Subject: Layer stacking gantry for paver plants

Hello,

We equip small concrete block plants, and many of them still stack pavers by hand. We need a gantry cuber: an overhead machine that grips a whole layer of loose pavers, carries it to a pallet and builds a cube. We expect to sell twelve a year as a middle-priced machine that a plant's own fitter can look after.

A layer is ten by five pavers of 100 x 200 x 60 mm, about 1,000 mm square and 140 kg. Some blocks are up to 100 mm thick, so rate it for 400 kg. Layers arrive at the far end on a conveyor 550 mm high, spread out to as much as 1,100 mm. The pallet's centre is 1,620 mm nearer. Pallets are 1,100 mm square and 160 mm high. Cubes have ten layers, with alternate layers turned a quarter. A layer's underside must rise to 1.4 m to pass over the tallest cubes. We need one layer every 25 seconds. A low powered pallet truck takes the cube out at the near end, through an opening at least 1.5 m wide and 1.5 m high.

The machine may take up 5.7 x 2.7 m of floor with its gate shut, and weigh 3.2 t empty. A dust duct crosses 3.6 m above the floor; it can come down while you erect. There is 460 V three-phase at 60 Hz, with 10.5 kW for the drives, and air at 7 bar. Abrasive dust gets everywhere.

A layer must not drop if power or air fails. People must be kept from the moving machine, with safety distances to ISO 13855, and a fitter needs a gate.

It will be built in our steel fabrication shop. The milling machine takes pieces up to about half a metre, and there is no budget for moulds or dies.

Regards

## Design

**1. What the work asks**

The pads must reach 163 mm above the floor for the first layer on a pallet, and lift a layer's underside past 1,400 mm. I estimate the trolley at 1,000 kg, the carriage at 200 kg and the clamp at 520 kg. With 400 kg of blocks, about 2.1 t rolls and 1,120 kg is lifted.

**2. Two fixed masts, not one rising column**

A single column through the trolley is simpler, but its head rises with the load. Guided over 530 mm from the trolley's underside at 1,980 mm, the head starts no lower than 2,510 mm. Another 1,240 mm of lift brings it to 3,750 mm, into the duct.

So two masts hang from the trolley and a carriage climbs between them. The masts are channels folded from 10 mm S235 plate, 300 mm wide and open inward. Twelve sealed track rollers on eccentric sleeves run on flats inside them. Nothing rises above the lift drive, at about 3,280 mm with its cable.

A cranked tube joins the mast feet behind the clamp. Its underside, at 715 mm, passes over a waiting 100 mm layer by 65 mm. When the trolley touches the near buffers, this tube is still about 70 mm short of a full cube's corners.

**3. A runway sized by sag**

The legs stand 4,600 mm apart. With about 5.2 kN on each wheel, a 120 x 220 x 8 tube sags about 2.6 mm and sees about 27 MPa. A 120 mm square tube of the same wall would sag about 11 mm, so the deep one wins.

The near end has only a high tie, which leaves the way clear for the truck. The far end also has a low tie, whose underside is at 745 mm, above the incoming layer.

Plain 200 mm wheels run on 50 x 12 flats. Four rollers steer the trolley along the left beam only, so a small error in the runway's width cannot jam it.

**4. Travel and lift drives**

- **Travel:** 2,120 kg x 0.5 m/s² is 1.1 kN, plus about 0.4 kN of rolling drag. The 2.2 kW gearmotor gives 12 N m x 23 x 0.9 / 0.1 m, about 2.5 kN. A cross shaft and two chains drive both front wheels. They carry about half the weight, so acceleration and the idle wheels' drag ask for a friction of only about 0.12.
- **Lift:** the load is 1,120 x 9.81 = 11 kN. The 7.5 kW gearmotor gives 41 N m x 32 x 0.9 / 0.069 m = 17 kN. Two gearmotors would have to stay in step or the carriage would rack in its tracks. One keyed shaft turns both sprockets instead. Each chain is rated to break at 60 kN.
- Springs hold the lower idlers down. If the clamp lands early the idlers rise, and a switch on the right mast stops the lift.

**5. Turning the layer**

A 400 kg layer one metre square has 400 x 2 / 12 = 67 kg m² of inertia; with the clamp I estimate 140. The 0.75 kW worm drive and 3:1 toothed belt are rated at 240 N m, so 70 degrees/s is reached in about 0.7 s. A quarter turn takes about 2 s and fits inside the travel time.

The spindle hangs in two opposed tapered roller bearings, because it carries both weight and tipping. Its 40 mm bore takes air and signals down from a rotary union. The clamp clears the masts only when both jaw gaps are under 1,040 mm, so position transmitters on the cylinders must free the turn.

**6. Gripping loose pavers**

Two pairs of jaws open to 1,250 mm and close to 900 mm. Each pair has one 125 mm air cylinder, which pulls 11,470 mm² x 0.7 MPa = 8 kN. After slide friction I expect 6.8 and 6.2 kN at the pads. Even at a friction of 0.3, two faces per pair hold 2 x 0.3 x 13.0 = 7.8 kN against 3.9 kN.

With a cylinder alone, the freer jaw would close first and could push the layer 50 mm off centre before it met its stop. A lever and two links make each pair move equally. If one jaw is blocked, the lever's pivot takes 16 kN, so it is 40 mm thick.

The jaws slide on 40 mm hardened bars in greased bronze bushes with a wiper at each end, which suits the dust. The worst bush carries 8 kN x 374 / 287 / 2 = 5.2 kN, or 2.7 MPa.

Hollow rubber ribs take up rows of unequal length. The pads start 3 mm above the layer's underside, so that the squeezed layer carries itself as a flat arch.

**7. Failure, people and cables**

All three drives have brakes. Check valves on the cylinders keep the grip when air or control voltage fails. Mesh fences, a locked gate and two laser scanners guard the machine; the open ends and the open right side by the stack are watched, not fenced. From 0.8 m/s, braking at 0.5 m/s² takes 1.6 s, and I allow 0.4 s for scanner, relay and brakes to act. That asks for 1,600 x 2.0 + 1,200 - 0.4 x 272 = 4,291 mm of watched floor, so the scanners' fields are set to 4,300 mm. Only 9 mm is left over, so the scanner's measuring tolerance must still be added to the fields. Fields for a 1.1 s stop would reach only 2,850 mm, and someone could get to the machine before it stands. The farthest corner lies 8.0 m from its scanner, which sees 9 m, but only 137 degrees to either side of straight ahead. Screwed flat to its leg it faces sideways, and this corner lies 146 degrees round, out of its sight; the other scanner is 10.3 m away. Each scanner still needs a wedge that turns it 45 degrees toward its open end. If the measured stop takes longer than 2.0 s, the fields grow by 160 mm for each 0.1 s.

One drag chain serves the trolley and another the carriage. Each carries the cables and the air hose.

The air receiver is anchored between conveyor and fence. It holds 60 l and is 300 mm wide, which leaves about 90 mm beside a layer spread to 1,100 mm. With its valves inside the fence, a 150 l one of 450 mm would stand about 40 mm in the layer's path. One grip takes 2 x 11,470 mm² x 170 mm = 3.9 l, which lowers the small receiver from 7 to about 6.5 bar until the plant refills it. The pads then still hold 7.8 x 6.5 / 7 = 7.2 kN.

**8. Making twelve a year**

- Frames are sawn tube and flat, laser-cut plate and folded sheet, welded and painted. S235 serves most pieces; S355 goes into runway beams, rails and jaw plates.
- The mill's limit sets the seams. Each trolley side has a 320 mm wheel box at both ends of a 1,280 mm tube that needs no milling. The carriage beam has a 400 mm middle for the spindle housing and two sawn ends.
- Axles, spindle and housing are turned. The large pulley is routed from aluminium.
- Gearmotors, bearings, chains, cylinders, valves, switches and buffers are bought.

**9. Assembly and service**

1. Anchor the legs, bolt on the welded runway and fit the fences.
2. Fit wheels, cross shaft, lift shaft and drives to the welded trolley and masts.
3. Build the clamp and turning drive into the carriage, and bring it up into the masts from below.
4. Fit idlers, lower stops and lift chains, then lower the trolley on to the rails. This needs the duct removed.
5. Anchor the air receiver, connect cables and air, and test every stop.

For service the carriage rests on two pins through the masts. Slotted shims under the cross shaft take up worn travel chains.

**10. Check against the brief**

- **Payload 400 kg:** drives and pad friction suffice by calculation. The arch action inside the layer is to be tested with each block.
- **Spread layer, 1,100 mm:** met. The jaws open to 1,250 mm, and the air receiver stands about 90 mm clear of the layer's edge.
- **Stack 1,620 mm away:** met, 60 mm before the limit switch.
- **Quarter turn:** met; a gripped layer leaves jaw gaps of about 1,000 mm, under the 1,040 mm limit.
- **First layer on a 160 mm pallet:** met, 34 mm above the lower switch.
- **Underside at 1.4 m:** met, 1,616 mm.
- **25 s a layer:** to be tested. Two travels take 7.3 s, four lifts of 600 mm about 9.3 s and the jaws 2.8 s: about 19 s.
- **Truck opening:** met, 1,720 mm between foot plates and 1,740 mm high, against 1,500 mm each way. A tall fork-truck mast will not pass.
- **Floor space:** met, 5,140 x 2,385 mm of the 5,700 x 2,700 mm allowed.
- **Height:** met in service, about 3,280 mm under a duct at 3,600 mm.
- **Mass:** estimated at 2,850 kg, with 3,200 kg allowed; to be weighed.
- **Supply:** met as motor ratings, 10.45 kW together; lift and travel take their full load in turn.
- **Holding a layer after power or air failure:** provided for; to be tested.
- **Guarding:** 4,300 mm of watched floor covers the 4,291 mm for a stop within 2.0 s, but not yet the scanner's tolerance, and two of its corners are missed until the scanners are turned; the stopping time is to be measured, and the scanners' view past the conveyor to be checked.
- **Abrasive dust:** bearings are sealed and the jaws' slide bushes wiped, but the chains, the belt and the pivots of levers and links run open; their wear is to be found in a plant trial.
- **No moulds or dies:** open for the pads. Their hollow ribbed profile must be found in stock or redrawn so that the shop can cut it.
- **Middle price:** not costed; bought parts and shop hours must be priced.

Weak spots: the watched floor reaches 4.3 m beyond the machine, and a truck entering it stops work. The travel switches are 100 mm before the buffers, too late for a normal ramp from full speed, so the buffers need an impact test. Before it, their energy rating must be checked against 2,120 x 0.8² / 2 = 680 J for the pair, as those 100 mm pass in 0.13 s, perhaps before the brake acts. At the near end they must stop the trolley within the 70 mm left between the cranked tube and the cube.

Release waits for the scanners' wedges and field tolerance, for the buffers' rating, for the pad profile, for the measured stopping time and for a check of the room that the watched floor leaves for the truck.

design.py (build123d, millimetres) builds the pieces and their assembly, and ends with product, the parts list, where each made piece names the folder of its shop programs. Its other words: bodies: what moves as one, the first standing still; joins: how the copies of a body hold; joints: a tree, each at 0 in the pose drawn; stops: copies that meet at the end of a range; loops: pins that close a linkage; couples: gears, screws, belts and cables; followers: pushed along until they touch; cables: drawn only; order: each copy with the way it comes from, and how far; show: about six seconds of the product at work; stands: false if it is held, hung or bolted down; mounted: what a wall, door or bench holds; carries: the load of its use; yearly: how many are made in a year; spec: the ratings, loads, sizes and flows of such a product; turn: leaves its place by turning; drives: what moves each axis; tools: tool points with their payload. Part 1 of 6:

FILE: design.py
"""Twin-mast gantry cuber for concrete pavers: travel, lift, turn and two pairs of jaws."""

from collections import namedtuple
from math import asin, atan2, copysign, cos, degrees, dist, hypot, pi, radians, remainder, sin, sqrt, tan

from build123d import *


RIGHT, LEFT, BACK, FRONT, UP, DOWN = (1, 0, 0), (-1, 0, 0), (0, 1, 0), (0, -1, 0), (0, 0, 1), (0, 0, -1)
SIDES = (1, -1)
ON_BASE = (Align.CENTER, Align.CENTER, Align.MIN)
Section = namedtuple("Section", "w h wall", defaults=(0, 0))  # round (d), flat (w, h) or box (w, h, wall)
Bore = namedtuple("Bore", "at along d depth kind size", defaults=("plain", 0))  # kind: plain, blind, tap (size: fine pitch), ream, hone, seat (flat floor), sink (size: mouth)
Keyseat = namedtuple("Keyseat", "key shaft z")
Key = namedtuple("Key", "w h length sunk")  # DIN 6885 A
Folded = namedtuple("Folded", "path t radius length")  # path: the middle of the sheet, corner to corner
PITCH = {4: 0.7, 5: 0.8, 6: 1, 8: 1.25, 10: 1.5, 12: 1.75, 14: 2, 16: 2, 20: 2.5, 24: 3}
CLEAR = {4: 4.5, 5: 5.5, 6: 6.6, 8: 9, 10: 11, 12: 13.5, 14: 15.5, 16: 17.5, 20: 22}
PLATE, THICK_PLATE = 12, 20
LEAD_IN, TIGHT, SLIP, RUNNING, ROLLER_PLAY, END_FLOAT = 0.8, 0.02, 0.04, 0.08, 0.04, 0.6

TRAVEL, TRAVEL_LIMITS = (-1780, 280), (-1680, 180)
LIFT, LIFT_LIMITS = (-1130, 450), (-1090, 400)  # buffers and limit switches; a first layer meets a 144 pallet at -1072
TURN = (-180, 90)
JAW_OPEN, JAW_SHUT = 40, 135  # gap 1250 to 900
GATE_SWING = 170

# Runway
BEAM, BEAM_X, BEAM_Z = Section(120, 220, 8), 1010, 1695
BEAM_TOP = BEAM_Z + BEAM.h
LEG, LEG_Y = Section(120, 200, 8), (1590, -3010)
FOOT, ANCHOR_PITCH = 300, 230  # four M20 anchors
CAP, CAP_PITCH = (240, 320), (180, 110)  # six M20
BEAM_END, BEAM_LENGTH = 1750, 4920
LEG_LENGTH = BEAM_Z - 3 * THICK_PLATE
RAIL, GUIDE_STRIP, RAIL_END, RAIL_LENGTH, GUIDE_Z = Section(50, 12), Section(6, 40), 1250, 4100, 1875
END_TIE, END_TIE_Z, END_TIE_Y = Section(100, 140, 6), 1810, (1540, -2960)
LOW_TIE, LOW_TIE_Z, LOW_TIE_Y = Section(120, 120, 6), 805, 1570
STRIKER_POST, STRIKER_POST_LENGTH, STRIKER = Section(90, 70, 6), 105, Section(90)
STRIKER_STRAP = Section(45, 10)
TRAVEL_CAM, TRAVEL_CAM_Z, CAM_SHEET = [(100, 0), (100, 58), (60, 73)], 1870, 6  # half its outline; it keeps its switch pressed up to the buffer
RANGE_FINDER_X, RANGE_FINDER_PITCH, RANGE_BEAM_Z, REFLECTOR = 500, 90, 2040, (80, 80, 1)
SCANNER_PLATE, SCANNER_PLATE_LENGTH, SCANNER_AT, SCANNER_PITCH = Section(10, 100), 270, (180, 200), 140
TRAY_ARM, TRAY_ARM_X, TRAY_ARM_Y = Section(40, 10), (950, 1195), (900, -470, -1400, -2600)
RUNWAY_TRAY, RUNWAY_TRAY_X, RUNWAY_TRAY_Y = Folded([(-59, 50), (-59, 1), (59, 1), (59, 50)], 2, 2.5, 1980), 1135, -850
TERMINAL_BOX, PLUG, LEG_BOX_Z, LEG_BOX_PITCH = (160, 240, 100), 25, 1350, 280
DragChain = namedtuple("DragChain", "width height first bends")  # its first straight, then each bend's radius and angle with the straight after it
DRAG_BEND, BRACKET_SHEET, BRACKET_SCREW = 114, 2, 36
TRAVEL_DRAG, TRAVEL_DRAG_AT = DragChain(98, 32, 950, [(DRAG_BEND, -180, 220)]), (1131, -850)  # 1528 long, of which the travel takes 1388
DRAG_ARM, DRAG_ARM_X, DRAG_SCREWS = Section(60, 20), (970, 1176), (20, 24)  # screws: beyond the last link, and to each side
VESSEL, VESSEL_D, VESSEL_TOP = (795, 1225), 300, 1082  # clear of a layer spread to 1100
AIR_PORT, AIR_OUTLET, DUMP_VALVE = (21, 14, 1.814), (60, 40), (150, 50, 60)  # G1/2: diameter, length, pitch

# Trolley
TUBE, TUBE_X, TUBE_Z, TROLLEY_END = Section(100, 160, 8), 1000, 2060, 960
TUBE_TOP, TUBE_BOTTOM, TUBE_INSIDE = TUBE_Z + TUBE.h / 2, TUBE_Z - TUBE.h / 2, TUBE_X - TUBE.w / 2
CROSS_Y, SPLICE_X, SPLICE, SPLICE_LENGTH = TROLLEY_END - TUBE.w / 2, 800, Section(35, 3), 126
BUFFER_X, BUFFER_Z, BUFFER_D, BUFFER_LENGTH = 806, 1928, 95, 85
BUFFER_POST, BUFFER_POST_LENGTH = Section(80, 80, 8), 110
BUFFER_Y = CROSS_Y + BUFFER_POST.h / 2
STRIKER_REACH = [abs(y - end) - STRIKER_POST.h / 2 - BUFFER_Y - BUFFER_LENGTH for y, end in zip(END_TIE_Y, reversed(TRAVEL))]
TRAVEL_SWITCH_Y, TRAVEL_SWITCH_Z = (-400, -150), 2025
WHEEL_D, WHEEL_WIDTH, WHEEL_BORE, WHEEL_Y = 200, 56, 36, 800
WHEEL_Z = BEAM_TOP + RAIL.h + WHEEL_D / 2
WHEEL_BOX = 2 * (TROLLEY_END - WHEEL_Y)  # each end of a side tube is a length that fits the mill
WINDOW, WINDOW_RADIUS = (64, 216), 11
WHEEL_BEARING = (30, 55, 13)  # 6006-2RS
CARTRIDGE_D, CARTRIDGE_PILOT, CARTRIDGE_FLANGE, CARTRIDGE_PITCH = 98, 62, 12, (70, 40)
Roller = namedtuple("Roller", "bore d width washer throw")  # on an eccentric sleeve, which sets its play by +- throw
GUIDE_ROLLER, GUIDE_ROLLER_Y, ECCENTRIC_FLANGE = Roller(40, 90, 32, 55, 2), 660, 8  # NUTR4090
GUIDE_SPAN = BEAM.w / 2 + GUIDE_STRIP.w + GUIDE_ROLLER.d / 2 + ROLLER_PLAY
GUIDE_ARM, GUIDE_ARM_LENGTH, GUIDE_POST = Section(60, 12), 280, Section(50)
GUIDE_POST_LENGTH = TUBE_BOTTOM - GUIDE_ARM.h - GUIDE_Z - GUIDE_ROLLER.width / 2

# Travel drive
Chain = namedtuple("Chain", "pitch roller inside plate depth rows span")  # span: pitches between the sprockets
TEETH = 17
TRAVEL_CHAIN = Chain(15.875, 10.16, 9.65, 1.7, 14.7, (-8.3, 8.3), 14.5)  # ISO 606 10B-2
TRAVEL_PILLOW, RISER, RISER_LENGTH = (35, 47.6, 167, 127, 48, 14), Section(60, 65), 180  # UCP207
SHIM, SHIMS = 1.5, 3  # slotted: more are slid in under the slackened bolts as the travel chains wear
SHIM_PACK = SHIM * SHIMS
CROSS_SHAFT_Z = TUBE_TOP + RISER.h + SHIM_PACK + TRAVEL_PILLOW[1]
TORQUE_TUBE, TORQUE_TUBE_X, STUB_PLUG, STUB_COLLAR = (60, 5), (-965, 900), 40, 6
SPROCKET_BORE, SPROCKET_X, SPROCKET_HUB, END_WASHER = 30, 1069, 50, (10.5, 40, 4)
TRAVEL_GEAR_X, TRAVEL_GEAR_PITCH, TRAVEL_BOLT_X, TRAVEL_BOLT_PITCH = 980, (90, 180), 860, 40  # the bolts stand beside the motor
GEAR_PAD, GEAR_PAD_LENGTH, GEAR_PAD_Y = Section(80, 30), 115, -600
TRAVEL_PLATE = [(-140, -150), (60, -150), (60, 240), (-140, 240)]
TRAVEL_GEAR_FOOT = TUBE_TOP + SHIM_PACK + PLATE - CROSS_SHAFT_Z
SMALL_KEY, WHEEL_KEY, TRAVEL_GEAR_KEY = Key(8, 7, 45, 4), Key(10, 8, 50, 5), Key(10, 8, 100, 5)  # flanks at rated torque: 72, 56 and 51 MPa

# Masts and lift
MAST_X, MAST_WIDTH, MAST_WALL, MAST_BEND = 900, 300, 10, 15
MAST_FOOT, MAST_TAPER, MAST_TOP = 620, 1540, 2950  # top
FLANGE, FLANGE_AT_FOOT = 155, 118
WEB_X = MAST_X - MAST_WALL
MAST = Folded([(x, s * (MAST_WIDTH - MAST_WALL) / 2) for s, x in ((-1, -FLANGE), (-1, -MAST_WALL / 2), (1, -MAST_WALL / 2), (1, -FLANGE))], MAST_WALL, MAST_BEND, MAST_TOP - MAST_FOOT)
PACKER, PACKER_LENGTH = Section(TUBE_INSIDE - MAST_X, 120, 5), 230
STAY, STAY_LENGTH, STAY_Y, STAY_LEAN = Section(PACKER.w, 50, 4), 700, 500, 45
HEAD_TIE, HEAD_TIE_LENGTH = Section(100, 100, 5), 1720
HOOP, HOOP_Z, HOOP_X, HOOP_KNEE, HOOP_MITRE = Section(90, 50, 4), 760, 845, 420, 22.5
MAST_CAP, LIFT_PILLOW, LIFT_PILLOW_X = Section(90, 20), (60, 69.8, 241, 184, 70, 16), 850  # UCP212
LIFT_CHAIN, CHAIN_X = Chain(25.4, 15.88, 17.02, 4, 21, (0,), 80.5), 780  # ISO 606 16B-1
LIFT_SHAFT_Z = MAST_TOP + MAST_CAP.h + LIFT_PILLOW[1]
IDLER_Z = LIFT_SHAFT_Z - LIFT_CHAIN.span * LIFT_CHAIN.pitch
LIFT_SHAFT_D, LIFT_SHAFT_X = 60, (-1125, 900)  # one length of keyed shafting, so that both sprockets stand in line
LIFT_HUB, LIFT_SEAT, LIFT_GEAR_X, LIFT_GEAR_WIDTH = 48, LIFT_SHAFT_D - 0.05, -MAST_X - 5, 190
LIFT_KEY, LIFT_GEAR_KEY = Key(18, 11, 50, 7), Key(18, 11, 160, 7)
LIFT_HUB_D, LIFT_SCREW_Z = 100, (-28, LIFT_GEAR_WIDTH + 6)  # set screws of a sprocket and of the gearbox's collar
TORQUE_PLATE, TORQUE_ARM, LIFT_GEAR_PITCH = (240, 130, 330), 275, (160, 160)
TORQUE_BUSH, TORQUE_SLEEVE, TORQUE_EYE_D = (20.2, 50, 40), (30, 46), 65  # the gearbox rides on the shaft, and only this rubber bush holds it
LUG, LUG_LENGTH, LUG_Z = Section(45, 30), 135, (1180, 1900)
ROD_D, ROD_LENGTH, ROD_THREADS = 20, 890, (45, 290)
# A spring holds each idler down with 690 N. If the clamp lands early the idlers rise, and the slack switch stops the lift within their 44 of stroke;
# until then the drive pushes down with 2 kN at most, against the trolley's 9 kN of weight. The idlers are drawn at rest
Spring = namedtuple("Spring", "wire outer active_coils free_length fitted_length")
SPRING, SPRING_WASHER = Spring(6, 38, 14, 174, 150), (21, 60, 4)
SPRING_WASHER_Z = LUG_Z[1] - LUG.h / 2 - SPRING.fitted_length - SPRING_WASHER[2]
SLACK_BRACKET, SLACK_BRACKET_LENGTH, SLACK_SWITCH_X, SLACK_SWITCH_Z = Section(6, 35), 172, 835, SPRING_WASHER_Z + SPRING_WASHER[2] / 2
FORK, FORK_SLOT, FORK_Z, FORK_THROAT, IDLER_WIDTH = Section(50, 40), 18.5, (-28, 108), 88, 18.3
LIFT_STOP, LIFT_STOP_LENGTH, LIFT_STOP_BOLTS, LIFT_STOP_Y = Section(75, 55), 130, (20, 110), -64
LIFT_BUFFER, LIFT_BUFFER_X = (70, 70), 845
LOCK_PIN, LOCK_PIN_Z, PIN_SLEEVE, PIN_SLEEVE_LENGTH, PIN_HOLDER_AT = (24, 120), 1655, Section(40, 40), 35, (40, 1500)  # for service the stop arms rest on two pins
ACCESS_D, ACCESS_Z = 30, 1400  # through the web to the rollers' bolts
SWITCH_RAIL, SWITCH_RAIL_X, SWITCH_RAIL_Z, SWITCH_Z, SWITCH_PITCH = Section(35, 8), 837, (640, 2410), (1992, 1030, 824, 2370), 36  # the fourth switch, at the top end
CLAMP_TAB, CLAMP_TAB_SHEET, HEAD_CLAMP_AT = [(10, 38), (10, -80), (190, -80), (190, -3), (62, -3), (62, 38)], 3, (157, -42)  # from the cable chain's end

# Carriage
CARRIAGE, CARRIAGE_Z, UPRIGHT_X = Section(200, 220, 8), 1888, 735
CARRIAGE_TOP, CARRIAGE_FRONT, CARRIAGE_END = CARRIAGE_Z + CARRIAGE.h / 2, -CARRIAGE.w / 2, UPRIGHT_X - PLATE
CARRIAGE_SEAM = 200  # the middle, with the spindle's seat, is a length that fits the mill; its butt welds are ground flush
ROLLER, ROLLER_Z, SIDE_ROLLER_Z = Roller(20, 52, 25, 27, 1.5), (1800, 2330), (1865, 2395)  # NUTR2052
UPRIGHT, UPRIGHT_Z = Section(50, 40), (1690, 2430)
TRACK, TRACK_Z = Section(25, 6), (625, 2940)  # welded to a gauge bar; tracks, rails and guide strips are masked for painting
UPRIGHT_Y = MAST_WIDTH / 2 - MAST_WALL - TRACK.h - ROLLER.d / 2 - ROLLER_PLAY
SIDE_ROLLER_X, ROLLER_ARM_LENGTH = WEB_X - TRACK.h - ROLLER.d / 2 - ROLLER_PLAY, 96
END_PLATE, YOKE_HEIGHT, YOKE_WINDOW = (250, 236), 150, (-25, 0, 110, 70)  # the window lets a spanner at the anchors' nuts
CHAIN_ENDS, CHAIN_PIN = (23, 32), 8.28  # each lift chain's two end pins, in pitches below the shaft
ANCHOR_Z, ANCHOR_PINS = LIFT_SHAFT_Z - sum(CHAIN_ENDS) / 2 * LIFT_CHAIN.pitch, (CHAIN_ENDS[1] - CHAIN_ENDS[0]) * LIFT_CHAIN.pitch
ANCHOR_LENGTH, ANCHOR_BLOCK, ANCHOR_BLOCK_LENGTH, ANCHOR_BLOCK_PITCH = 100, Section(40, 30), 65, 112
STOP_ARM, STOP_ARM_Z = [(0, -20), (98, -20), (98, 80), (18, 80), (18, 20), (0, 20)], (1960, 2000)
CARRIAGE_TRAY, CARRIAGE_TRAY_X, CARRIAGE_TRAY_Z = Folded([(-93.5, 30), (-93.5, 1.5), (-1.5, 1.5), (-1.5, 30)], 3, 3, 1000), -714, 1906
DUCT, DUCT_Z = Folded([(-1, 76), (-1, 46), (-27, 46), (-27, 1), (-1, 1)], 2, 2, 993), 1821
DUCT_SCREWS, DUCT_SCREW_Z = [-698 + 308 * k for k in range(4)], 1884
CABLE_CHAIN, CABLE_CHAIN_AT = DragChain(66, 32, 755, [(DRAG_BEND, -176, 480), (600, 38, 365), (DRAG_BEND, -42, 20)]), (-555, -147)  # 2450 long, of which the lowest place takes 2000
CABLE_CLAMP, CABLE_CLAMP_X, CABLE_CLAMP_PITCH, CABLE_LANE = (36, 70, 27), 258, (20, 56), 16
JUNCTION, JUNCTION_AT, JUNCTION_PITCH = (120, 100, 55), (408, 1902), (102, 82)
SENSOR_ARM, SENSOR_ARM_AT = Folded([(0, 0), (0, -152), (160, -152)], 10, 15, 48), (700, 1803)
CAM_FLAT, CAM_REACH, CAM_RAMP = [z - limit for z, limit in zip(SWITCH_Z[2:], LIFT_LIMITS)], 50, (8, 16)  # it keeps an end switch pressed up to the buffer
SENSOR_ROD, SENSOR_ROD_AT, SENSOR_ROD_Z = Section(18), (794, -229.5), (1270, 1872)
ROD_BLOCK, ROD_BLOCK_LENGTH, GUARD_BLOCK_Z = Section(40, 35), 26, (1278, 1516)
GUARD, GUARD_Z, EYE_Z, GUARD_TURN = Section(45, 30, 5), (1267, 1550), (1310, 1410), -40  # turned toward the cube, whose top the eyes find as they rise

# Turning unit
SPINDLE_BEARING, BEARING_Z = (80, 125, 29), (1846, 1969)  # 32016 X
HOUSING_D, HOUSING_FLANGE, HOUSING_Z, HOUSING_PITCH = 160, 208, (1778, 2012), (152, 96)  # it bears in both walls of the beam
SKIRT = (153, 1824)  # its bore round the spindle's flange
SEAL, LOWER_SEAL, LOWER_SEAL_TOP, LOCKNUT = (95, 130, 12), (125, 150, 12), 1838, (80, 105, 15)  # DIN 3760 and KM16; the lower cone passes through its seal
SPINDLE_Z, SPINDLE_BORE, SPINDLE_FLANGE, SPINDLE_PILOT, SPINDLE_PCD, SEAL_RING = (1792, 2089), 40, 30, 60, 112, 16
LOCKNUT_Z = BEARING_Z[1] + SPINDLE_BEARING[2] + SEAL_RING
NECK_D, NECK_FLANGE, NECK_PCD, NECK_PILOT, NECK_PORT, NECK_PORT_Z, NECK_SCREW_Z = 140, 238, 200, 50, 30, 1762, 1738  # eight M16 on 200
BELT_PITCH, BELT_WIDTH, BELT_Z, BELT_TEETH, PULLEY_TEETH, PINION_TEETH = 8, 30, 2045, 185, 135, 45  # HTD 8M
PULLEY_R, PINION_R = (round(n * BELT_PITCH / 2 / pi - 0.7, 1) for n in (PULLEY_TEETH, PINION_TEETH))
PULLEY_Z, PULLEY_BORE, PULLEY_HUB, PULLEY_RIM, PULLEY_CLOCK = 2037, 70, (116, 56), (150, 40), 35
SPOKES, SPOKE, SPOKE_FILLET, PULLEY_FLANGE = 6, (30, 16), 12, (4, 6)
GROOVE_D, GROOVE_DEPTH, TOOTH_TIP, BELT_TOOTH, BELT_BACK = 5.3, 3.65, 1, (5.1, 3.4), 2.6  # HTD 8M
PINION_BORE, PINION_HUB = 25, (50, 50)
UNION_D, UNION_FLANGE, UNION_PCD, UNION_PORT, UNION_LUG = 70, (110, 4), 96, (26, 40, 25), (54, 18)
UNION_Z = PULLEY_Z + PULLEY_HUB[1]
UNION_STAY, UNION_STAY_SCREWS = Folded([(103, -270), (103, -215), (250, -215), (250, 0), (44, 0)], 6, 6, 30), (-260, -240)  # round the dog's sweep
UNION_STAY_Z = UNION_Z + UNION_LUG[1] + UNION_STAY.t / 2
PULLEY_KEY = Key(20, 12, 45, 7.5)
DOG, DOG_R, DOG_SCREWS, DOG_SEAT = Section(40, 35), (108, 230), (118, 158), (17, 10)
FLAG, FLAG_R, PROXIMITY_R, PROXIMITY_ANGLE = (42, 20, 3), 159, 184, -5
TURN_STOP, BUMPER, BUMPER_R, TURN_OVERRUN = Section(55, 40), (50, 50), 205, 5  # a bumper meets the dog squarely past each end of the turn
TURN_STOP_ANGLE, TURN_STOP_MITRE = PULLEY_CLOCK + sum(TURN) / 2, 180 - (TURN[1] - TURN[0]) / 2 - TURN_OVERRUN
TURN_STOP_END = Vector(BUMPER_R, -DOG.w / 2 - BUMPER[1]).rotate(Axis.Z, TURN_STOP_MITRE)
PROXIMITY_ARM, PROXIMITY_SCREWS = Folded([(105, 3), (52, 3), (52, 105), (-18, 105)], 6, 6, 36), (75, 93)
TURN_GEAR_X, TURN_GEAR_PITCH, GEAR_PLATE_Z, GEAR_PLATE, GEAR_PLATE_X = -362, (68, 68), 2079, (270, 180), -380
GEAR_POST, GEAR_POSTS, BELT_TAKE_UP = Section(50), [(-490, -58), (-490, 58), (-268, 0)], 5

# Clamp. A jaw's own x points outward from the turning axis.
BAR_D, BAR_LENGTH, BAR_RISE = 40, 1330, 40
LOWER_Z, LOWER_SPREAD, UPPER_Z, UPPER_SPREAD = 1465, 250, 1605, 300
SLIDE_BLOCK, SLIDE_CROWN, SLIDE_LENGTH, SLIDE_PITCH, SLIDE_AT, BUSH_D = (90, 76), 50, 60, 70, (278, 565), 48
BAR_TAPER, BUSH_PLAY, WIPER = (0.4, 3), 0.25, 5  # blocks and clamps are shimmed, and tightened with the bars in them
BAR_CLAMP, BAR_CLAMP_PITCH, BAR_CLAMP_AT, BAR_CLAMP_BEVEL, BAR_CLAMP_SEAT, SLIT = (80, 68), 60, 50, 16, 8, 2
STOP_FROM, STOP_TO = SLIDE_AT[0] + SLIDE_LENGTH + JAW_OPEN, SLIDE_AT[1] - JAW_SHUT
BAR_CLAMP_LENGTH, COLLAR_D, COLLAR_LENGTH = STOP_TO - STOP_FROM, 58, STOP_TO - STOP_FROM - THICK_PLATE
COLLAR_SCREW_LENGTH, DOG_POINT, DIMPLE = 12, (5.5, 4), (5.6, 3.5)  # ISO 4028 M8: each collar's screw stands in a dimple on the side of its bar
DECK_TOP, DECK_WIDTH, CROSS_BAR = 1725, 350, Section(50, 45)
STRINGER, STRINGER_LENGTH = Section(80, 35), 890
WEB_HALF, WEB_FOOT, WEB_KNEE, WEB_ARCH = 295, 1430, 1530, (96, 1560)
PAD_FACE, PAD, PAD_Z, CARRIER = 585, Section(15, 60), 1219, Section(12, 60)
RIB_PITCH, RIB_GROOVE, RIB_CELL = 12, [(0, -2.5), (3, -1), (10, -1)], (5.5, 5.5)  # each rib is hollow (depth, diameter), and gives 3 to 5 to a longer row
CARRIER_BACK = PAD_FACE + PAD.w + CARRIER.w
SIDE_PLATE, SIDE_PLATE_HALF, SIDE_PLATE_T, NOTCH = (270, 680), 300, THICK_PLATE, (483, 80)
SIDE_PAD_LENGTH, PAD_ANGLE, SIDE_PAD_SCREWS = 900, Section(40, 60, 10), [150 * k - 375 for k in range(6)]
ARM_X, ARM_TOP, ARM_TIP = 622, 72, 46
END_PAD_LENGTH, END_PAD_HEIGHT, END_CARRIER_STEPS, END_PAD_SCREWS = 880, 24, (660, 600), [87 * k for k in range(-2, 3)]  # one pad for both end jaws, which reaches all ten files
FRAME_HALF, FRAME_TUBE, FRAME_BAR = 250, Section(70, 70, 8), Section(20, 60)
FRAME_FRONT, FRAME_INSIDE = CARRIER_BACK + FRAME_BAR.w, FRAME_HALF - THICK_PLATE
STRIP, BRIDGE_HALF, TOE, TOE_LENGTHS = (130, 348), 222, Section(30, 10), (760, 930)
BRIDGE_FRONT = FRAME_FRONT - FRAME_TUBE.w / 2  # the end jaws' plates lap half of the tube, and are welded along both sides of the lap
UPRIGHT_SHIN = (CARRIER_BACK + TOE.w, 120)  # up to this height the end jaws' uprights stand out as far as the toe bar
PAD_MIDDLE, FRAME_BAR_Z = PAD_Z + PAD.h / 2, PAD_Z + TOE.h + FRAME_BAR.h / 2  # nothing hangs below the pads
CYLINDER, CYLINDER_STROKE, CYLINDER_ROD = 136, 2 * (JAW_OPEN + JAW_SHUT), 32  # ISO 15552, bore 125
Clevis = namedtuple("Clevis", "pin lug width eye reach")
ROD_CLEVIS, REAR_CLEVIS = Clevis(30, Section(80, 30), 55, 55, 54), Clevis(25, Section(80, 70), 130, 50, 30)  # ISO 8140 M27 x 2, and ISO 15552 MP2
CLEVIS_X, CYLINDER_LUG_LENGTH, LUG_OFFSET = 510, 68, 15  # each lug stands outward of its pin, so that on an end jaw its heel is over the tube
LEVER_R, LINK_PIN, LINK_WIDTH, LEVER_WIDTH = 170, (320, -162), 40, 100
LEVER_PIN, LEVER_BORE, LEVER_FLANGE, LEVER_CAP, LEVER_PIN_FOOT = 40, 48, 78, (80, 10), 98  # one blocked jaw puts 16 kN on this pivot
LINK_POST, POST_RIB = Section(45), [(0, 0), (120, 0), (120, 10), (10, 70), (0, 70)]
PIVOT_D, PIVOT_BUSH, PIVOT_GAP, BOSS, BOSS_LENGTH = 16, (22, 30), 4, Section(32), 22  # ISO 7379 shoulder screws
SIDE_BOSS_LENGTH = BOSS_LENGTH + PLATE - SIDE_PLATE_T
LEVER_TIP = ((JAW_SHUT - JAW_OPEN) / 2, -sqrt(LEVER_R**2 - ((JAW_SHUT - JAW_OPEN) / 2) ** 2))
LINK_LENGTH = round(dist(LEVER_TIP, LINK_PIN), 1)
SADDLE_TUBE, SADDLE_LENGTH, SADDLE_WIDTH = Section(100, 70, 8), 204, 170
SADDLE_TOP = LOWER_Z - BAR_RISE - SADDLE_TUBE.h
UPPER_LINK_TOP = DECK_TOP - THICK_PLATE - 2 * PIVOT_GAP - PLATE - BOSS_LENGTH
LINK_POST_LENGTH = UPPER_LINK_TOP - PLATE - PIVOT_GAP - UPPER_Z + BAR_RISE
VALVE, VALVE_Y, VALVE_PITCH = (66, 70, 48), -345, 50
CLAMP_BOX_AT, SMALL_BOX_PITCH = (-225, 1600), 30

# Fences
FENCE_X, POST, FENCE_RAIL = 1030, Section(40, 40, 3), Section(40, 60, 3)
FENCE_Z, FENCE_END, STILE_Y, FENCE_LEG_Y, POST_Y = (625, 1615), LEG_Y[0] - LEG.h / 2, 230, 60, {1: -925, -1: -850}
STILE_LENGTH = FENCE_Z[1] - FENCE_Z[0] - 2 * FENCE_RAIL.h
POST_PLATE, POST_ANCHOR_PITCH = (60, 120, 6), 84  # two M10 anchors
GATE_X, GATE_Y, GATE_Z = -1074, (-2000, -965), (630, 1450)
HINGE_D, HINGE_HALF, HINGE_PIN, HINGE_Z, HINGE_AT = 28, 55, 16, (668, 1370), (-1064, -858)
STRAP = Section(15, 50)
LATCH_POST, LATCH_POST_Y, MAGNET = Section(40, 40, 5), -1987, (25, 7)
NEAR_FENCE, STILE_INSET = (LEG_Y[1] + LEG.h / 2, LATCH_POST_Y - LATCH_POST.h / 2), 60  # from the near leg to the gate
GATE_LOCK, GATE_SWITCH_Z, TONGUE, TONGUE_Z = (40, 170, 40), 1541, Section(16, 3), 1472
LATCH_FACE = GATE_X + POST.w / 2 + MAGNET[1]
WIRE, MESH, MESH_LAP = 3, (40, 30), 12
GATE_SIGN, FENCE_SIGN, SIGN_SHEET = (230, 155, -1390, 1280), (335, 235, -450, 938), 1.5  # width, height, y, z

# The work
PAVER, PAVERS, LAYERS, STACK_Y, PALLET = (100, 200, 60), (10, 5), 10, -1620, (1100, 1100, 160)


def grid(pitch):
    return [(a * pitch[0] / 2, b * pitch[1] / 2) for a in SIDES for b in SIDES]


def polar(r, angle):
    return (r * cos(radians(angle)), r * sin(radians(angle)))


def circle_of(count, d, start=0):
    return [polar(d / 2, start + 360 * k / count) for k in range(count)]


def pitch_radius(chain):
    return chain.pitch / 2 / sin(pi / TEETH)


def downward(points, top, d, depth, kind="plain", size=0):
    return [Bore((x, y, top), DOWN, d, depth, kind, size) for x, y in points]


# Drilled, reamed and tapped holes, in each piece's own frame. Sawn lengths lie along z from 0, plates on z = 0.
CAP_BOLTS = [(a * CAP_PITCH[0] / 2, b * CAP_PITCH[1]) for a in SIDES for b in (-1, 0, 1)]
NECK_BOLTS, SPINDLE_SCREWS, UNION_SCREWS = circle_of(8, NECK_PCD, 22.5), circle_of(6, SPINDLE_PCD, 30), circle_of(3, UNION_PCD, 30 - PULLEY_CLOCK)
FLAG_ANGLES = [PROXIMITY_ANGLE + 90 * k for k in range(4)]
PROXIMITY_AT = polar(PROXIMITY_R, PROXIMITY_ANGLE)
LIFT_STOP_Z = [z + end - s * (LIFT_BUFFER[1] + LIFT_STOP_LENGTH) for s, z, end in zip(SIDES, STOP_ARM_Z, LIFT)]
LIFT_STOP_X, ANCHOR_Y, ANCHOR_BLOCK_Y = WEB_X - LIFT_STOP.w / 2, -pitch_radius(LIFT_CHAIN), (UPRIGHT.h + ANCHOR_BLOCK.w) / 2 - UPRIGHT_Y
SIDE_TUBE_Y, FAR_STRIKER_LENGTH = TROLLEY_END - WHEEL_BOX, STRIKER_REACH[0] - STRIKER_STRAP.h
MAST_CAP_X = MAST_X - MAST_CAP.w / 2
CHAIN_SCREWS = [(CABLE_CHAIN_AT[0] + CABLE_CHAIN.first + DRAG_SCREWS[0], CABLE_CHAIN_AT[1] + s * DRAG_SCREWS[1]) for s in SIDES]
CABLE_CLAMP_SCREWS = [(CABLE_CLAMP_X + u, CABLE_CHAIN_AT[1] + v) for u, v in grid(CABLE_CLAMP_PITCH)]
SENSOR_BOX_X, SENSOR_ARM_FRONT = 140, SENSOR_ARM.path[1][1] - SENSOR_ARM.t / 2
PULLEY_SET_SCREW_Z, PAD_SCREW_Z = 46, 25

LEG_HOLES = [Bore((LEG.w / 2, 0, LEG_BOX_Z - THICK_PLATE + s * LEG_BOX_PITCH / 2), LEFT, 8, LEG.wall, "tap") for s in SIDES]
LEG_CAP_HOLES = [Bore((x, y, 0), UP, CLEAR[20], THICK_PLATE) for x, y in CAP_BOLTS]
BEAM_PAD_HOLES = downward(CAP_BOLTS, THICK_PLATE, 20, THICK_PLATE, "tap")
FOOT_PLATE_HOLES = downward(grid((ANCHOR_PITCH, ANCHOR_PITCH)), THICK_PLATE, CLEAR[20], THICK_PLATE)
END_TIE_HOLES = [Bore((0, END_TIE.h / 2, RANGE_FINDER_X + BEAM_X - BEAM.w / 2 + s * RANGE_FINDER_PITCH / 2), FRONT, 8, END_TIE.wall, "tap") for s in SIDES]
FAR_STRIKER_HOLES = downward([(0, 0)], FAR_STRIKER_LENGTH, 10, 28, "tap")
STRIKER_STRAP_HOLES = [Bore((0, -STRIKER_STRAP.h / 2, STRIKER.w / 2), BACK, CLEAR[10], STRIKER_STRAP.h, "sink", 22.4)]
SCANNER_PLATE_HOLES = [Bore((-SCANNER_PLATE.w / 2, 0, SCANNER_AT[0] + s * SCANNER_PITCH / 2), RIGHT, 8, SCANNER_PLATE.w, "tap") for s in SIDES]
END_BRACKET_HOLES = [Bore((BRACKET_SCREW, BRACKET_SHEET, s * DRAG_SCREWS[1]), FRONT, CLEAR[6], BRACKET_SHEET) for s in SIDES]
RUNWAY_TRAY_HOLES = [Bore((RUNWAY_TRAY_X - TRAVEL_DRAG_AT[0] + s * DRAG_SCREWS[1], 0, TRAVEL_DRAG_AT[1] + TRAVEL_DRAG.bends[0][2] + BRACKET_SCREW - RUNWAY_TRAY_Y),
                          BACK, CLEAR[6], RUNWAY_TRAY.t) for s in SIDES]
WHEEL_BOX_HOLES = [Bore((TUBE.w / 2, WHEEL_Z - TUBE_Z, WHEEL_BOX / 2), LEFT, CARTRIDGE_PILOT, TUBE.w)] + [
    Bore((s * TUBE.w / 2, WHEEL_Z - TUBE_Z + v, WHEEL_BOX / 2 + u), (-s, 0, 0), 8, TUBE.wall, "tap") for s in SIDES for u, v in grid(CARTRIDGE_PITCH)]
SIDE_TUBE_HOLES = [Bore((TUBE.w / 2, 0, 170 + s * LEG_BOX_PITCH / 2), LEFT, 8, TUBE.wall, "tap") for s in SIDES] + [
    Bore((TUBE.w / 2, TRAVEL_SWITCH_Z - TUBE_Z, SIDE_TUBE_Y - y + s * SWITCH_PITCH / 2), LEFT, 5, TUBE.wall, "tap") for y in TRAVEL_SWITCH_Y for s in SIDES]
DRAG_ARM_HOLES = [Bore((0, -DRAG_ARM.h / 2, TRAVEL_DRAG_AT[0] - DRAG_ARM_X[0] + s * DRAG_SCREWS[1]), BACK, 6, 14, "tap") for s in SIDES]
DRIVE_END_TUBE_HOLES = [Bore((s * TRAVEL_BOLT_PITCH / 2, TUBE.h / 2, TRAVEL_BOLT_X - SPLICE_X), FRONT, 8, TUBE.wall, "tap") for s in SIDES]
GEAR_PAD_HOLES = [Bore((s * TRAVEL_BOLT_PITCH / 2, GEAR_PAD.h / 2, TUBE_INSIDE - TRAVEL_BOLT_X), FRONT, 8, GEAR_PAD.h, "tap") for s in SIDES]
BUFFER_POST_HOLES = [Bore((0, BUFFER_POST.h / 2, BUFFER_Z - TUBE_BOTTOM + BUFFER_POST_LENGTH), FRONT, CLEAR[12], BUFFER_POST.wall)]
CARTRIDGE_HOLES = downward(grid(CARTRIDGE_PITCH), CARTRIDGE_FLANGE, CLEAR[8], CARTRIDGE_FLANGE)
GUIDE_POST_HOLES = [Bore((0, 0, 0), UP, 20, 34, "tap")]
RISER_HOLES = [Bore((0, RISER.h / 2, (RISER_LENGTH + s * TRAVEL_PILLOW[3]) / 2), FRONT, TRAVEL_PILLOW[5], 30, "tap") for s in SIDES]
TRAVEL_BOLTS = [(TRAVEL_BOLT_X - TRAVEL_GEAR_X, WHEEL_Y + y + s * TRAVEL_BOLT_PITCH / 2) for y in (-CROSS_Y, GEAR_PAD_Y) for s in SIDES]
TRAVEL_GEAR_PLATE_HOLES = [Bore((x, y, 0), UP, CLEAR[10], PLATE, "sink", 22.4) for x, y in grid(TRAVEL_GEAR_PITCH)] + downward(TRAVEL_BOLTS, PLATE, CLEAR[8], PLATE)
MAST_HOLES = [Bore((0, y, z - MAST_FOOT), LEFT, d, MAST_WALL) for y, z, d in (
    (0, LIFT_SHAFT_Z - TORQUE_ARM, 20.5), (LIFT_STOP_Y, LOCK_PIN_Z, LOCK_PIN[0] + 0.5), (0, SLACK_SWITCH_Z, ACCESS_D), *[(s * UPRIGHT_Y, ACCESS_Z, ACCESS_D) for s in SIDES],
    *[(LIFT_STOP_Y, end + s * z, CLEAR[12]) for s, end in zip(SIDES, LIFT_STOP_Z) for z in LIFT_STOP_BOLTS])]
PIN_SLEEVE_HOLES = downward([(0, 0)], PIN_SLEEVE_LENGTH, LOCK_PIN[0] + 0.5, PIN_SLEEVE_LENGTH)
MAST_CAP_HOLES = [Bore((LIFT_PILLOW_X - MAST_CAP_X, MAST_CAP.h / 2, (MAST_WIDTH + s * LIFT_PILLOW[3]) / 2), FRONT, LIFT_PILLOW[5], MAST_CAP.h, "tap") for s in SIDES]
TORQUE_PLATE_HOLES = [Bore((x, y, 0), UP, CLEAR[12], PLATE, "sink", 26.9) for x, y in grid(LIFT_GEAR_PITCH)]
SLACK_BRACKET_HOLES = [Bore((SLACK_BRACKET.w / 2, 0, LUG_Z[1] - LUG.h / 2 - SLACK_SWITCH_Z), LEFT, 18, SLACK_BRACKET.w, "tap", 1)]
ROD_LUG_HOLES = [Bore((0, LUG.h / 2, WEB_X - CHAIN_X), FRONT, ROD_D + 0.5, LUG.h)]
IDLER_FORK_HOLES = [Bore((FORK.w / 2, 0, 0), LEFT, 16.5, FORK.w / 2), Bore((-FORK.w / 2, 0, 0), RIGHT, 16, (FORK.w - FORK_SLOT) / 2, "tap"),
                    Bore((0, 0, FORK_Z[1]), DOWN, ROD_D, FORK_Z[1] - FORK_THROAT + FORK_SLOT / 2, "tap")]
LIFT_STOP_HOLES = [Bore((LIFT_STOP.w / 2, 0, z), LEFT, 12, 28, "tap") for z in LIFT_STOP_BOLTS] + downward([(LIFT_BUFFER_X - LIFT_STOP_X, 0)], LIFT_STOP_LENGTH, 12, 28, "tap")
SWITCH_RAIL_HOLES = [Bore((0, -SWITCH_RAIL.h / 2, z + s * SWITCH_PITCH / 2 - SWITCH_RAIL_Z[0]), BACK, 5, SWITCH_RAIL.h, "tap") for z in SWITCH_Z for s in SIDES]
CLAMP_TAB_HOLES = [Bore((x, y, 0), UP, CLEAR[6], CLAMP_TAB_SHEET) for x, y in (
    *[(BRACKET_SCREW, s * DRAG_SCREWS[1]) for s in SIDES], *[(HEAD_CLAMP_AT[0] + u, HEAD_CLAMP_AT[1] + v) for u, v in grid(CABLE_CLAMP_PITCH)])]
JUNCTION_SCREWS = [(JUNCTION_AT[0] + u, JUNCTION_AT[1] + v) for u, v in grid(JUNCTION_PITCH)]
PROXIMITY_FEET = [(PROXIMITY_AT[0] + x, PROXIMITY_AT[1]) for x in PROXIMITY_SCREWS]
CARRIAGE_HOLES = [Bore((0, CARRIAGE.h / 2, 0), FRONT, HOUSING_D, CARRIAGE.h, "hone")] + [
    Bore((y, CARRIAGE.h / 2, x), FRONT, d, CARRIAGE.wall, "tap") for d, points in ((8, grid(HOUSING_PITCH)), (6, PROXIMITY_FEET)) for x, y in points] + [
    Bore((CARRIAGE_FRONT, z - CARRIAGE_Z, x), RIGHT, d, CARRIAGE.wall, "tap") for d, points in ((6, [(x, DUCT_SCREW_Z) for x in DUCT_SCREWS]), (5, JUNCTION_SCREWS)) for x, z in points] + [
    Bore((CARRIAGE.w / 2, UNION_STAY_Z + y - CARRIAGE_Z, 0), LEFT, 6, CARRIAGE.wall, "tap") for y in UNION_STAY_SCREWS] + [
    Bore((y, -CARRIAGE.h / 2, x), BACK, CLEAR[8], CARRIAGE.wall) for x, y in grid(HOUSING_PITCH)]  # drain holes, which also hold it on the mill
LEFT_BEAM_END_HOLES, CARRIAGE_BEAM_HOLES, RIGHT_BEAM_END_HOLES = (
    [hole._replace(at=(*hole.at[:2], hole.at[2] - start)) for hole in CARRIAGE_HOLES if start < hole.at[2] < end]
    for start, end in ((-CARRIAGE_END, -CARRIAGE_SEAM), (-CARRIAGE_SEAM, CARRIAGE_SEAM), (CARRIAGE_SEAM, CARRIAGE_END)))
UPRIGHT_HOLES = [Bore((UPRIGHT.w / 2, 0, z + ROLLER.throw - UPRIGHT_Z[0]), LEFT, 12, UPRIGHT.w, "tap") for z in ROLLER_Z]
ROLLER_ARM_HOLES = [Bore((ROLLER.throw, UPRIGHT.h / 2, SIDE_ROLLER_X - UPRIGHT_X - UPRIGHT.w), FRONT, 12, UPRIGHT.h, "tap")]
GUIDE_ECCENTRIC_HOLES, ECCENTRIC_HOLES = (  # the bolt's, and one for a pin spanner
    [Bore((0, r.throw, r.width + ECCENTRIC_FLANGE), DOWN, bolt + 0.5, r.width + ECCENTRIC_FLANGE), Bore((0, -r.washer / 2, r.width + ECCENTRIC_FLANGE / 2), BACK, 4, 5)]
    for r, bolt in ((GUIDE_ROLLER, 20), (ROLLER, 12)))
ANCHOR_BLOCK_HOLES = [Bore((ANCHOR_Y - ANCHOR_BLOCK_Y, ANCHOR_BLOCK.h / 2, CHAIN_X - UPRIGHT_X), FRONT, CLEAR[16], ANCHOR_BLOCK.h)]
CARRIAGE_TRAY_HOLES = [Bore((y - CARRIAGE_FRONT, 0, x - CARRIAGE_TRAY_X), BACK, CLEAR[6], CARRIAGE_TRAY.t) for x, y in CHAIN_SCREWS + CABLE_CLAMP_SCREWS]
DUCT_HOLES = [Bore((0, DUCT_SCREW_Z - DUCT_Z, x - CARRIAGE_TRAY_X), LEFT, CLEAR[6], DUCT.t) for x in DUCT_SCREWS]
SENSOR_ARM_HOLES = [Bore((SENSOR_BOX_X, SENSOR_ARM_FRONT, (SENSOR_ARM.length + s * SMALL_BOX_PITCH) / 2), BACK, 5, SENSOR_ARM.t, "tap") for s in SIDES] + [
    Bore((SENSOR_ROD_AT[0] - SENSOR_ARM_AT[0], SENSOR_ARM_FRONT, SENSOR_ARM.length / 2), BACK, CLEAR[8], SENSOR_ARM.t)]
ROD_BLOCK_HOLES = downward([(0, 0)], ROD_BLOCK_LENGTH, SENSOR_ROD.w + 0.2, ROD_BLOCK_LENGTH, "ream") + [Bore((0, -ROD_BLOCK.h / 2, ROD_BLOCK_LENGTH / 2), BACK, 8, 11, "tap")]
SENSOR_GUARD_HOLES = [Bore((0, 0, z - GUARD_Z[0] + s * SMALL_BOX_PITCH / 2), BACK, 5, GUARD.wall, "tap") for z in EYE_Z for s in SIDES]
SPINDLE_HOUSING_HOLES = downward(grid(HOUSING_PITCH), HOUSING_Z[1] - HOUSING_Z[0], CLEAR[8], HOUSING_Z[1] - CARRIAGE_TOP)
SPINDLE_HOLES = [Bore((x, y, 0), UP, 12, 25, "tap") for x, y in circle_of(6, SPINDLE_PCD, 30 - PULLEY_CLOCK)]
NECK_HOLES = downward(NECK_BOLTS, THICK_PLATE, CLEAR[16], THICK_PLATE) + [
    Bore((NECK_D / 2, 0, NECK_PORT_Z - DECK_TOP), LEFT, NECK_PORT, NECK_D), Bore((0, 0, -THICK_PLATE - PIVOT_GAP - PLATE), UP, 12, 28, "tap")] + [
    Bore((x, y, 0), UP, d, z - DECK_TOP, kind) for d, z, kind in ((20, NECK_SCREW_Z, "seat"), (CLEAR[12], SPINDLE_Z[0], "plain")) for x, y in SPINDLE_SCREWS]
PULLEY_HOLES = [Bore((-r, 0, 0), UP, 10, depth, "tap") for r, depth in zip(DOG_SCREWS, (SPOKE[1], 22))] + downward([polar(FLAG_R, a - PULLEY_CLOCK) for a in FLAG_ANGLES], PULLEY_RIM[1], 6, 14, "tap") + [
    Bore((0, PULLEY_HUB[0] / 2, PULLEY_SET_SCREW_Z), FRONT, 8, 25, "tap")] + downward(UNION_SCREWS, PULLEY_HUB[1], 6, 14, "tap")
DOG_HOLES = [Bore((0, DOG.h / 2, r - DOG_R[0]), FRONT, CLEAR[10], DOG.h) for r in DOG_SCREWS] + [Bore((0, -DOG.h / 2, r - DOG_R[0]), BACK, *DOG_SEAT, "seat") for r in DOG_SCREWS]
TURN_STOP_HOLES = [Bore((0, 0, (1 - s) * TURN_STOP_END.Y), (0, *polar(1, s * (90 - TURN_STOP_MITRE))), 8, 20, "tap") for s in SIDES]
PROXIMITY_ARM_HOLES = [Bore((x, 0, PROXIMITY_ARM.length / 2), BACK, CLEAR[6], PROXIMITY_ARM.t) for x in PROXIMITY_SCREWS] + [
    Bore((0, PROXIMITY_ARM.path[-1][1] + PROXIMITY_ARM.t / 2, PROXIMITY_ARM.length / 2), FRONT, 18, PROXIMITY_ARM.t, "tap", 1)]
GEAR_POST_HOLES = downward([(0, 0)], GEAR_PLATE_Z - CARRIAGE_TOP, 10, 22, "tap")
UNION_STAY_HOLES = [Bore((UNION_LUG[0], UNION_STAY.t / 2, UNION_STAY.length / 2), FRONT, CLEAR[6], UNION_STAY.t)] + [
    Bore((CARRIAGE.w / 2 + UNION_STAY.t, y, UNION_STAY.length / 2), LEFT, CLEAR[6], UNION_STAY.t) for y in UNION_STAY_SCREWS]
TURN_GEAR_PLATE_HOLES = [Bore((x, y, 0), UP, CLEAR[10], PLATE, "sink", 22.4) for x, y in grid(TURN_GEAR_PITCH)]
BELT_SLOTS = [(x - TURN_GEAR_X, y, CLEAR[10] + 2 * BELT_TAKE_UP, CLEAR[10]) for x, y in GEAR_POSTS]
DECK_HOLES = downward([(0, 0)], THICK_PLATE, NECK_PILOT, THICK_PLATE) + downward(NECK_BOLTS, THICK_PLATE, 16, THICK_PLATE, "tap")
WEB_HOLES = downward([(s * LOWER_SPREAD, 0) for s in SIDES], THICK_PLATE, BAR_D, THICK_PLATE) + downward(
    [(CLAMP_BOX_AT[0], CLAMP_BOX_AT[1] - LOWER_Z + s * SMALL_BOX_PITCH / 2) for s in SIDES], THICK_PLATE, 5, THICK_PLATE, "tap")
HANGER_AT = (BAR_CLAMP_AT + BAR_CLAMP_LENGTH / 2, (STOP_FROM + STOP_TO) / 2)
STRINGER_HOLES = [Bore((a * BAR_CLAMP_PITCH / 2, -STRINGER.h / 2, STRINGER_LENGTH / 2 + b * y), BACK, 8, 18, "tap") for y in HANGER_AT for a in SIDES for b in SIDES] + [
    Bore((0, STRINGER.h / 2, STRINGER_LENGTH / 2 - VALVE_Y + s * VALVE_PITCH / 2), FRONT, 5, 12, "tap") for s in SIDES]
STOP_COLLAR_HOLES = [Bore((COLLAR_D / 2, 0, COLLAR_LENGTH / 2), LEFT, 8, 11, "tap")]
GUIDE_BAR_HOLES = [Bore((BAR_D / 2, 0, BAR_LENGTH / 2 + s * (STOP_TO - COLLAR_LENGTH / 2)), LEFT, *DIMPLE, "blind") for s in SIDES]
GREASE_AT = (-4, 14)
SLIDE_BLOCK_HOLES = [Bore((SLIDE_BLOCK[0] / 2, *GREASE_AT), LEFT, 6, 23, "tap")]
SLIDE_BUSH_HOLES = [Bore((BUSH_D / 2, *GREASE_AT), LEFT, 4, 6)]
SLIDE_MIDDLES = [x + SLIDE_LENGTH / 2 for x in SLIDE_AT]
SIDE_JAW_PLATE_HOLES, END_JAW_PLATE_HOLES = (
    downward([(x, a * spread + b * SLIDE_PITCH / 2) for x in SLIDE_MIDDLES for a in SIDES for b in SIDES], t, 8, t, "tap") for spread, t in ((LOWER_SPREAD, SIDE_PLATE_T), (UPPER_SPREAD, PLATE)))
SIDE_JAW_PLATE_HOLES += downward([LINK_PIN], SIDE_PLATE_T, 12, SIDE_PLATE_T, "tap")
PAD_ANGLE_HOLES = [Bore((0, PAD.h - PAD_SCREW_Z, SIDE_PAD_LENGTH / 2 + y), RIGHT, CLEAR[10], PAD_ANGLE.wall) for y in SIDE_PAD_SCREWS]
SIDE_CARRIER_HOLES = [Bore((CARRIER.w / 2, PAD_SCREW_Z - PAD.h / 2, SIDE_PAD_LENGTH / 2 + y), LEFT, 10, CARRIER.w, "tap") for y in SIDE_PAD_SCREWS]
FRAME_BAR_HOLES = [Bore((FRAME_BAR.w / 2, 0, FRAME_INSIDE + y), LEFT, CLEAR[10], FRAME_BAR.w, "sink", 22.4) for y in END_PAD_SCREWS]
END_CARRIER_HOLES = downward([(y, 0) for y in END_PAD_SCREWS], CARRIER.w, 10, CARRIER.w, "tap")
CYLINDER_LUG_HOLES, BARREL_LUG_HOLES = ([Bore((-LUG_OFFSET, fork.lug.h / 2, BAR_RISE), FRONT, fork.pin, fork.lug.h, kind)] for fork, kind in ((ROD_CLEVIS, "hone"), (REAR_CLEVIS, "ream")))
LEVER_HOLES = downward([(0, 0)], PLATE, LEVER_BORE, PLATE, "hone") + downward([(s * LEVER_R, 0) for s in SIDES], PLATE, CLEAR[12], PLATE)  # room for the pivot screws' tips
LEVER_PIN_HOLES = downward([(0, 0)], PIVOT_GAP + PLATE, 12, 28, "tap")
LEVER_CAP_HOLES = downward([(0, 0)], LEVER_CAP[1], CLEAR[12], LEVER_CAP[1], "sink", 26.9)
LINK_HOLES = downward([(0, 0), (LINK_LENGTH, 0)], PLATE, PIVOT_BUSH[0], PLATE, "ream")
LEVER_BOSS_HOLES = downward([(0, 0)], BOSS_LENGTH, 12, BOSS_LENGTH, "tap")
SIDE_LEVER_BOSS_HOLES = downward([(0, 0)], SIDE_BOSS_LENGTH, 12, SIDE_BOSS_LENGTH, "tap")
LINK_POST_HOLES = downward([(0, 0)], LINK_POST_LENGTH, 12, 24, "tap")

SADDLE_TUBE_HOLES = [Bore((u, SADDLE_TUBE.h / 2, SADDLE_LENGTH / 2 + v), FRONT, 8, SADDLE_TUBE.wall, "tap") for u, v in grid((BAR_CLAMP_PITCH, 2 * HANGER_AT[0]))]
LATCH_POST_HOLES = [Bore((-POST.w / 2, 0, GATE_SWITCH_Z - POST_PLATE[2] + s * SMALL_BOX_PITCH / 2), RIGHT, 5, LATCH_POST.wall, "tap") for s in SIDES] + [
    Bore((-POST.w / 2, 0, sum(GATE_Z) / 2 - POST_PLATE[2]), RIGHT, 4, LATCH_POST.wall, "tap")]
POST_PLATE_HOLES = downward([(0, s * POST_ANCHOR_PITCH / 2) for s in SIDES], POST_PLATE[2], CLEAR[10], POST_PLATE[2])

# Turned pieces: the z at which they start, then (diameter, z at its end) outside and inside.
Turned = namedtuple("Turned", "start outside inside", defaults=((),))
AXLE_SHOULDER, AXLE_END, AXLE_SEAT = TUBE.w / 2 - TUBE.wall, 58, SPROCKET_X - TUBE_X
JOURNAL, WHEEL_SEAT, SPROCKET_SEAT, SEAT_LENGTH = WHEEL_BEARING[0] + 0.01, WHEEL_BORE - SLIP, SPROCKET_BORE - TIGHT, SPROCKET_HUB - 0.5
WHEEL = Turned(-WHEEL_WIDTH / 2, [(WHEEL_D, WHEEL_WIDTH / 2)], [(WHEEL_BORE, WHEEL_WIDTH / 2)])
AXLE_COLLAR = (44, 38)  # against the wheel, and against the bearing's inner ring
IDLE_AXLE = Turned(-AXLE_END, [(JOURNAL, 0.5 - WHEEL_WIDTH / 2), (WHEEL_SEAT, WHEEL_WIDTH / 2), (AXLE_COLLAR[0], AXLE_SHOULDER - 2), (AXLE_COLLAR[1], AXLE_SHOULDER), (JOURNAL, AXLE_END)])
DRIVE_AXLE = Turned(-AXLE_END, IDLE_AXLE.outside + [(SPROCKET_SEAT, AXLE_SEAT + SEAT_LENGTH)])
SPACER_LENGTH = AXLE_SHOULDER - WHEEL_WIDTH / 2
AXLE_SPACER = Turned(0, [(AXLE_COLLAR[0], SPACER_LENGTH - 2), (AXLE_COLLAR[1], SPACER_LENGTH)], [(WHEEL_BEARING[0] + 0.1, SPACER_LENGTH)])
CARTRIDGE = Turned(-TUBE.wall, [(CARTRIDGE_PILOT - SLIP, 0), (CARTRIDGE_D, CARTRIDGE_FLANGE)], [(WHEEL_BEARING[1] + TIGHT, WHEEL_BEARING[2] - TUBE.wall + END_FLOAT), (48, CARTRIDGE_FLANGE)])
GUIDE_ECCENTRIC, ECCENTRIC = (Turned(END_FLOAT, [(r.bore - SLIP, r.width), (r.washer, r.width + ECCENTRIC_FLANGE)]) for r in (GUIDE_ROLLER, ROLLER))
GEAR_STUB_SEAT, PILLOW_STUB_SEAT = SPROCKET_X - TORQUE_TUBE_X[1], SPROCKET_X + TORQUE_TUBE_X[0]
GEAR_STUB, PILLOW_STUB = (Turned(-STUB_PLUG, [(TORQUE_TUBE[0] - 2 * TORQUE_TUBE[1] - 0.4, 0), (TORQUE_TUBE[0] - 2, STUB_COLLAR), (TRAVEL_PILLOW[0] - TIGHT, z), (SPROCKET_SEAT, z + SEAT_LENGTH)])
                          for z in (GEAR_STUB_SEAT, PILLOW_STUB_SEAT))
CUP_SEAT, CONE_SEAT, CONE_SLIDE, PULLEY_SEAT = SPINDLE_BEARING[1] - 2 * TIGHT, SPINDLE_BEARING[0] + 0.03, SPINDLE_BEARING[0] - TIGHT, PULLEY_BORE - RUNNING
SPINDLE_HOUSING = Turned(0, [(HOUSING_D - RUNNING, CARRIAGE_TOP - HOUSING_Z[0]), (HOUSING_FLANGE, HOUSING_Z[1] - HOUSING_Z[0])], [(d, z - HOUSING_Z[0]) for d, z in (
    SKIRT, (LOWER_SEAL[1], LOWER_SEAL_TOP), (132, BEARING_Z[0] - 2), (CUP_SEAT, BEARING_Z[0] + SPINDLE_BEARING[2]), (113, BEARING_Z[1]), (CUP_SEAT, HOUSING_Z[1] - SEAL[2]), (SEAL[1], HOUSING_Z[1]))])
SPINDLE = Turned(0, [(NECK_D, SPINDLE_FLANGE)] + [(d, z - SPINDLE_Z[0]) for d, z in (
    (LOWER_SEAL[0], LOWER_SEAL_TOP + 2), (95, BEARING_Z[0]), (CONE_SEAT, BEARING_Z[0] + SPINDLE_BEARING[2] + 1), (CONE_SLIDE, PULLEY_Z), (PULLEY_SEAT, SPINDLE_Z[1]))],
    [(SPINDLE_PILOT, 5), (SPINDLE_BORE, SPINDLE_Z[1] - SPINDLE_Z[0])])
SPINDLE_THREAD = (LOCKNUT[0], 2, PULLEY_Z - SPINDLE_Z[0], LOCKNUT_Z - 5 - SPINDLE_Z[0])  # d, pitch, from, to
NECK_TOP = SPINDLE_Z[0] - DECK_TOP
NECK = Turned(-THICK_PLATE - PIVOT_GAP - PLATE, [(LEVER_PIN - SLIP, -THICK_PLATE), (NECK_PILOT - RUNNING, 0), (NECK_FLANGE, THICK_PLATE), (NECK_D, NECK_TOP), (SPINDLE_PILOT - SLIP, NECK_TOP + 4)],
              [(0, THICK_PLATE), (SPINDLE_BORE, NECK_TOP + 4)])
LEVER_STUD = Turned(-2 * PLATE, [(LEVER_PIN_FOOT, -PLATE), (NECK_PILOT - 0.4, 0), (LEVER_PIN - SLIP, PIVOT_GAP + PLATE)])
LEVER_SLEEVE = Turned(END_FLOAT - PIVOT_GAP, [(LEVER_FLANGE, 0), (LEVER_BORE + 3 * TIGHT, PLATE)], [(LEVER_PIN + RUNNING, PLATE)])
SEAL_SLEEVE = Turned(0, [(SEAL[0], SEAL_RING)], [(SPINDLE_BEARING[0] + 0.1, SEAL_RING)])
SLIDE_BUSH = Turned(WIPER + 1, [(BUSH_D + 3 * TIGHT, SLIDE_LENGTH - WIPER - 1)], [(BAR_D + BUSH_PLAY, SLIDE_LENGTH - WIPER - 1)])
PIVOT_SLEEVE = Turned(END_FLOAT - PIVOT_GAP, [(PIVOT_BUSH[1], 0), (PIVOT_BUSH[0] + 2 * TIGHT, PLATE)], [(PIVOT_D + SLIP, PLATE)])  # the bore closes to size when pressed in
STOP_COLLAR = Turned(0, [(COLLAR_D, COLLAR_LENGTH)], [(BAR_D, COLLAR_LENGTH)])
TORQUE_EYE = Turned(-TORQUE_BUSH[2] / 2, [(TORQUE_EYE_D, TORQUE_BUSH[2] / 2)], [(TORQUE_BUSH[1] - 3 * TIGHT, TORQUE_BUSH[2] / 2)])
HINGE_PINTLE = Turned(-HINGE_HALF, [(HINGE_D, 0), (HINGE_PIN - 0.3, 36)])
HINGE_SOCKET = Turned(0, [(HINGE_D - 4, HINGE_HALF)], [(HINGE_PIN, 42), (0, HINGE_HALF)])

IDLE_AXLE_KEYS = [Keyseat(WHEEL_KEY, WHEEL_BORE, 0)]
DRIVE_AXLE_KEYS = IDLE_AXLE_KEYS + [Keyseat(SMALL_KEY, SPROCKET_BORE, AXLE_SEAT + SEAT_LENGTH / 2)]
PILLOW_STUB_KEYS = [Keyseat(SMALL_KEY, SPROCKET_BORE, PILLOW_STUB_SEAT + SEAT_LENGTH / 2)]
GEAR_STUB_KEYS = [Keyseat(TRAVEL_GEAR_KEY, TRAVEL_PILLOW[0], TRAVEL_GEAR_X - TORQUE_TUBE_X[1]), Keyseat(SMALL_KEY, SPROCKET_BORE, GEAR_STUB_SEAT + SEAT_LENGTH / 2)]
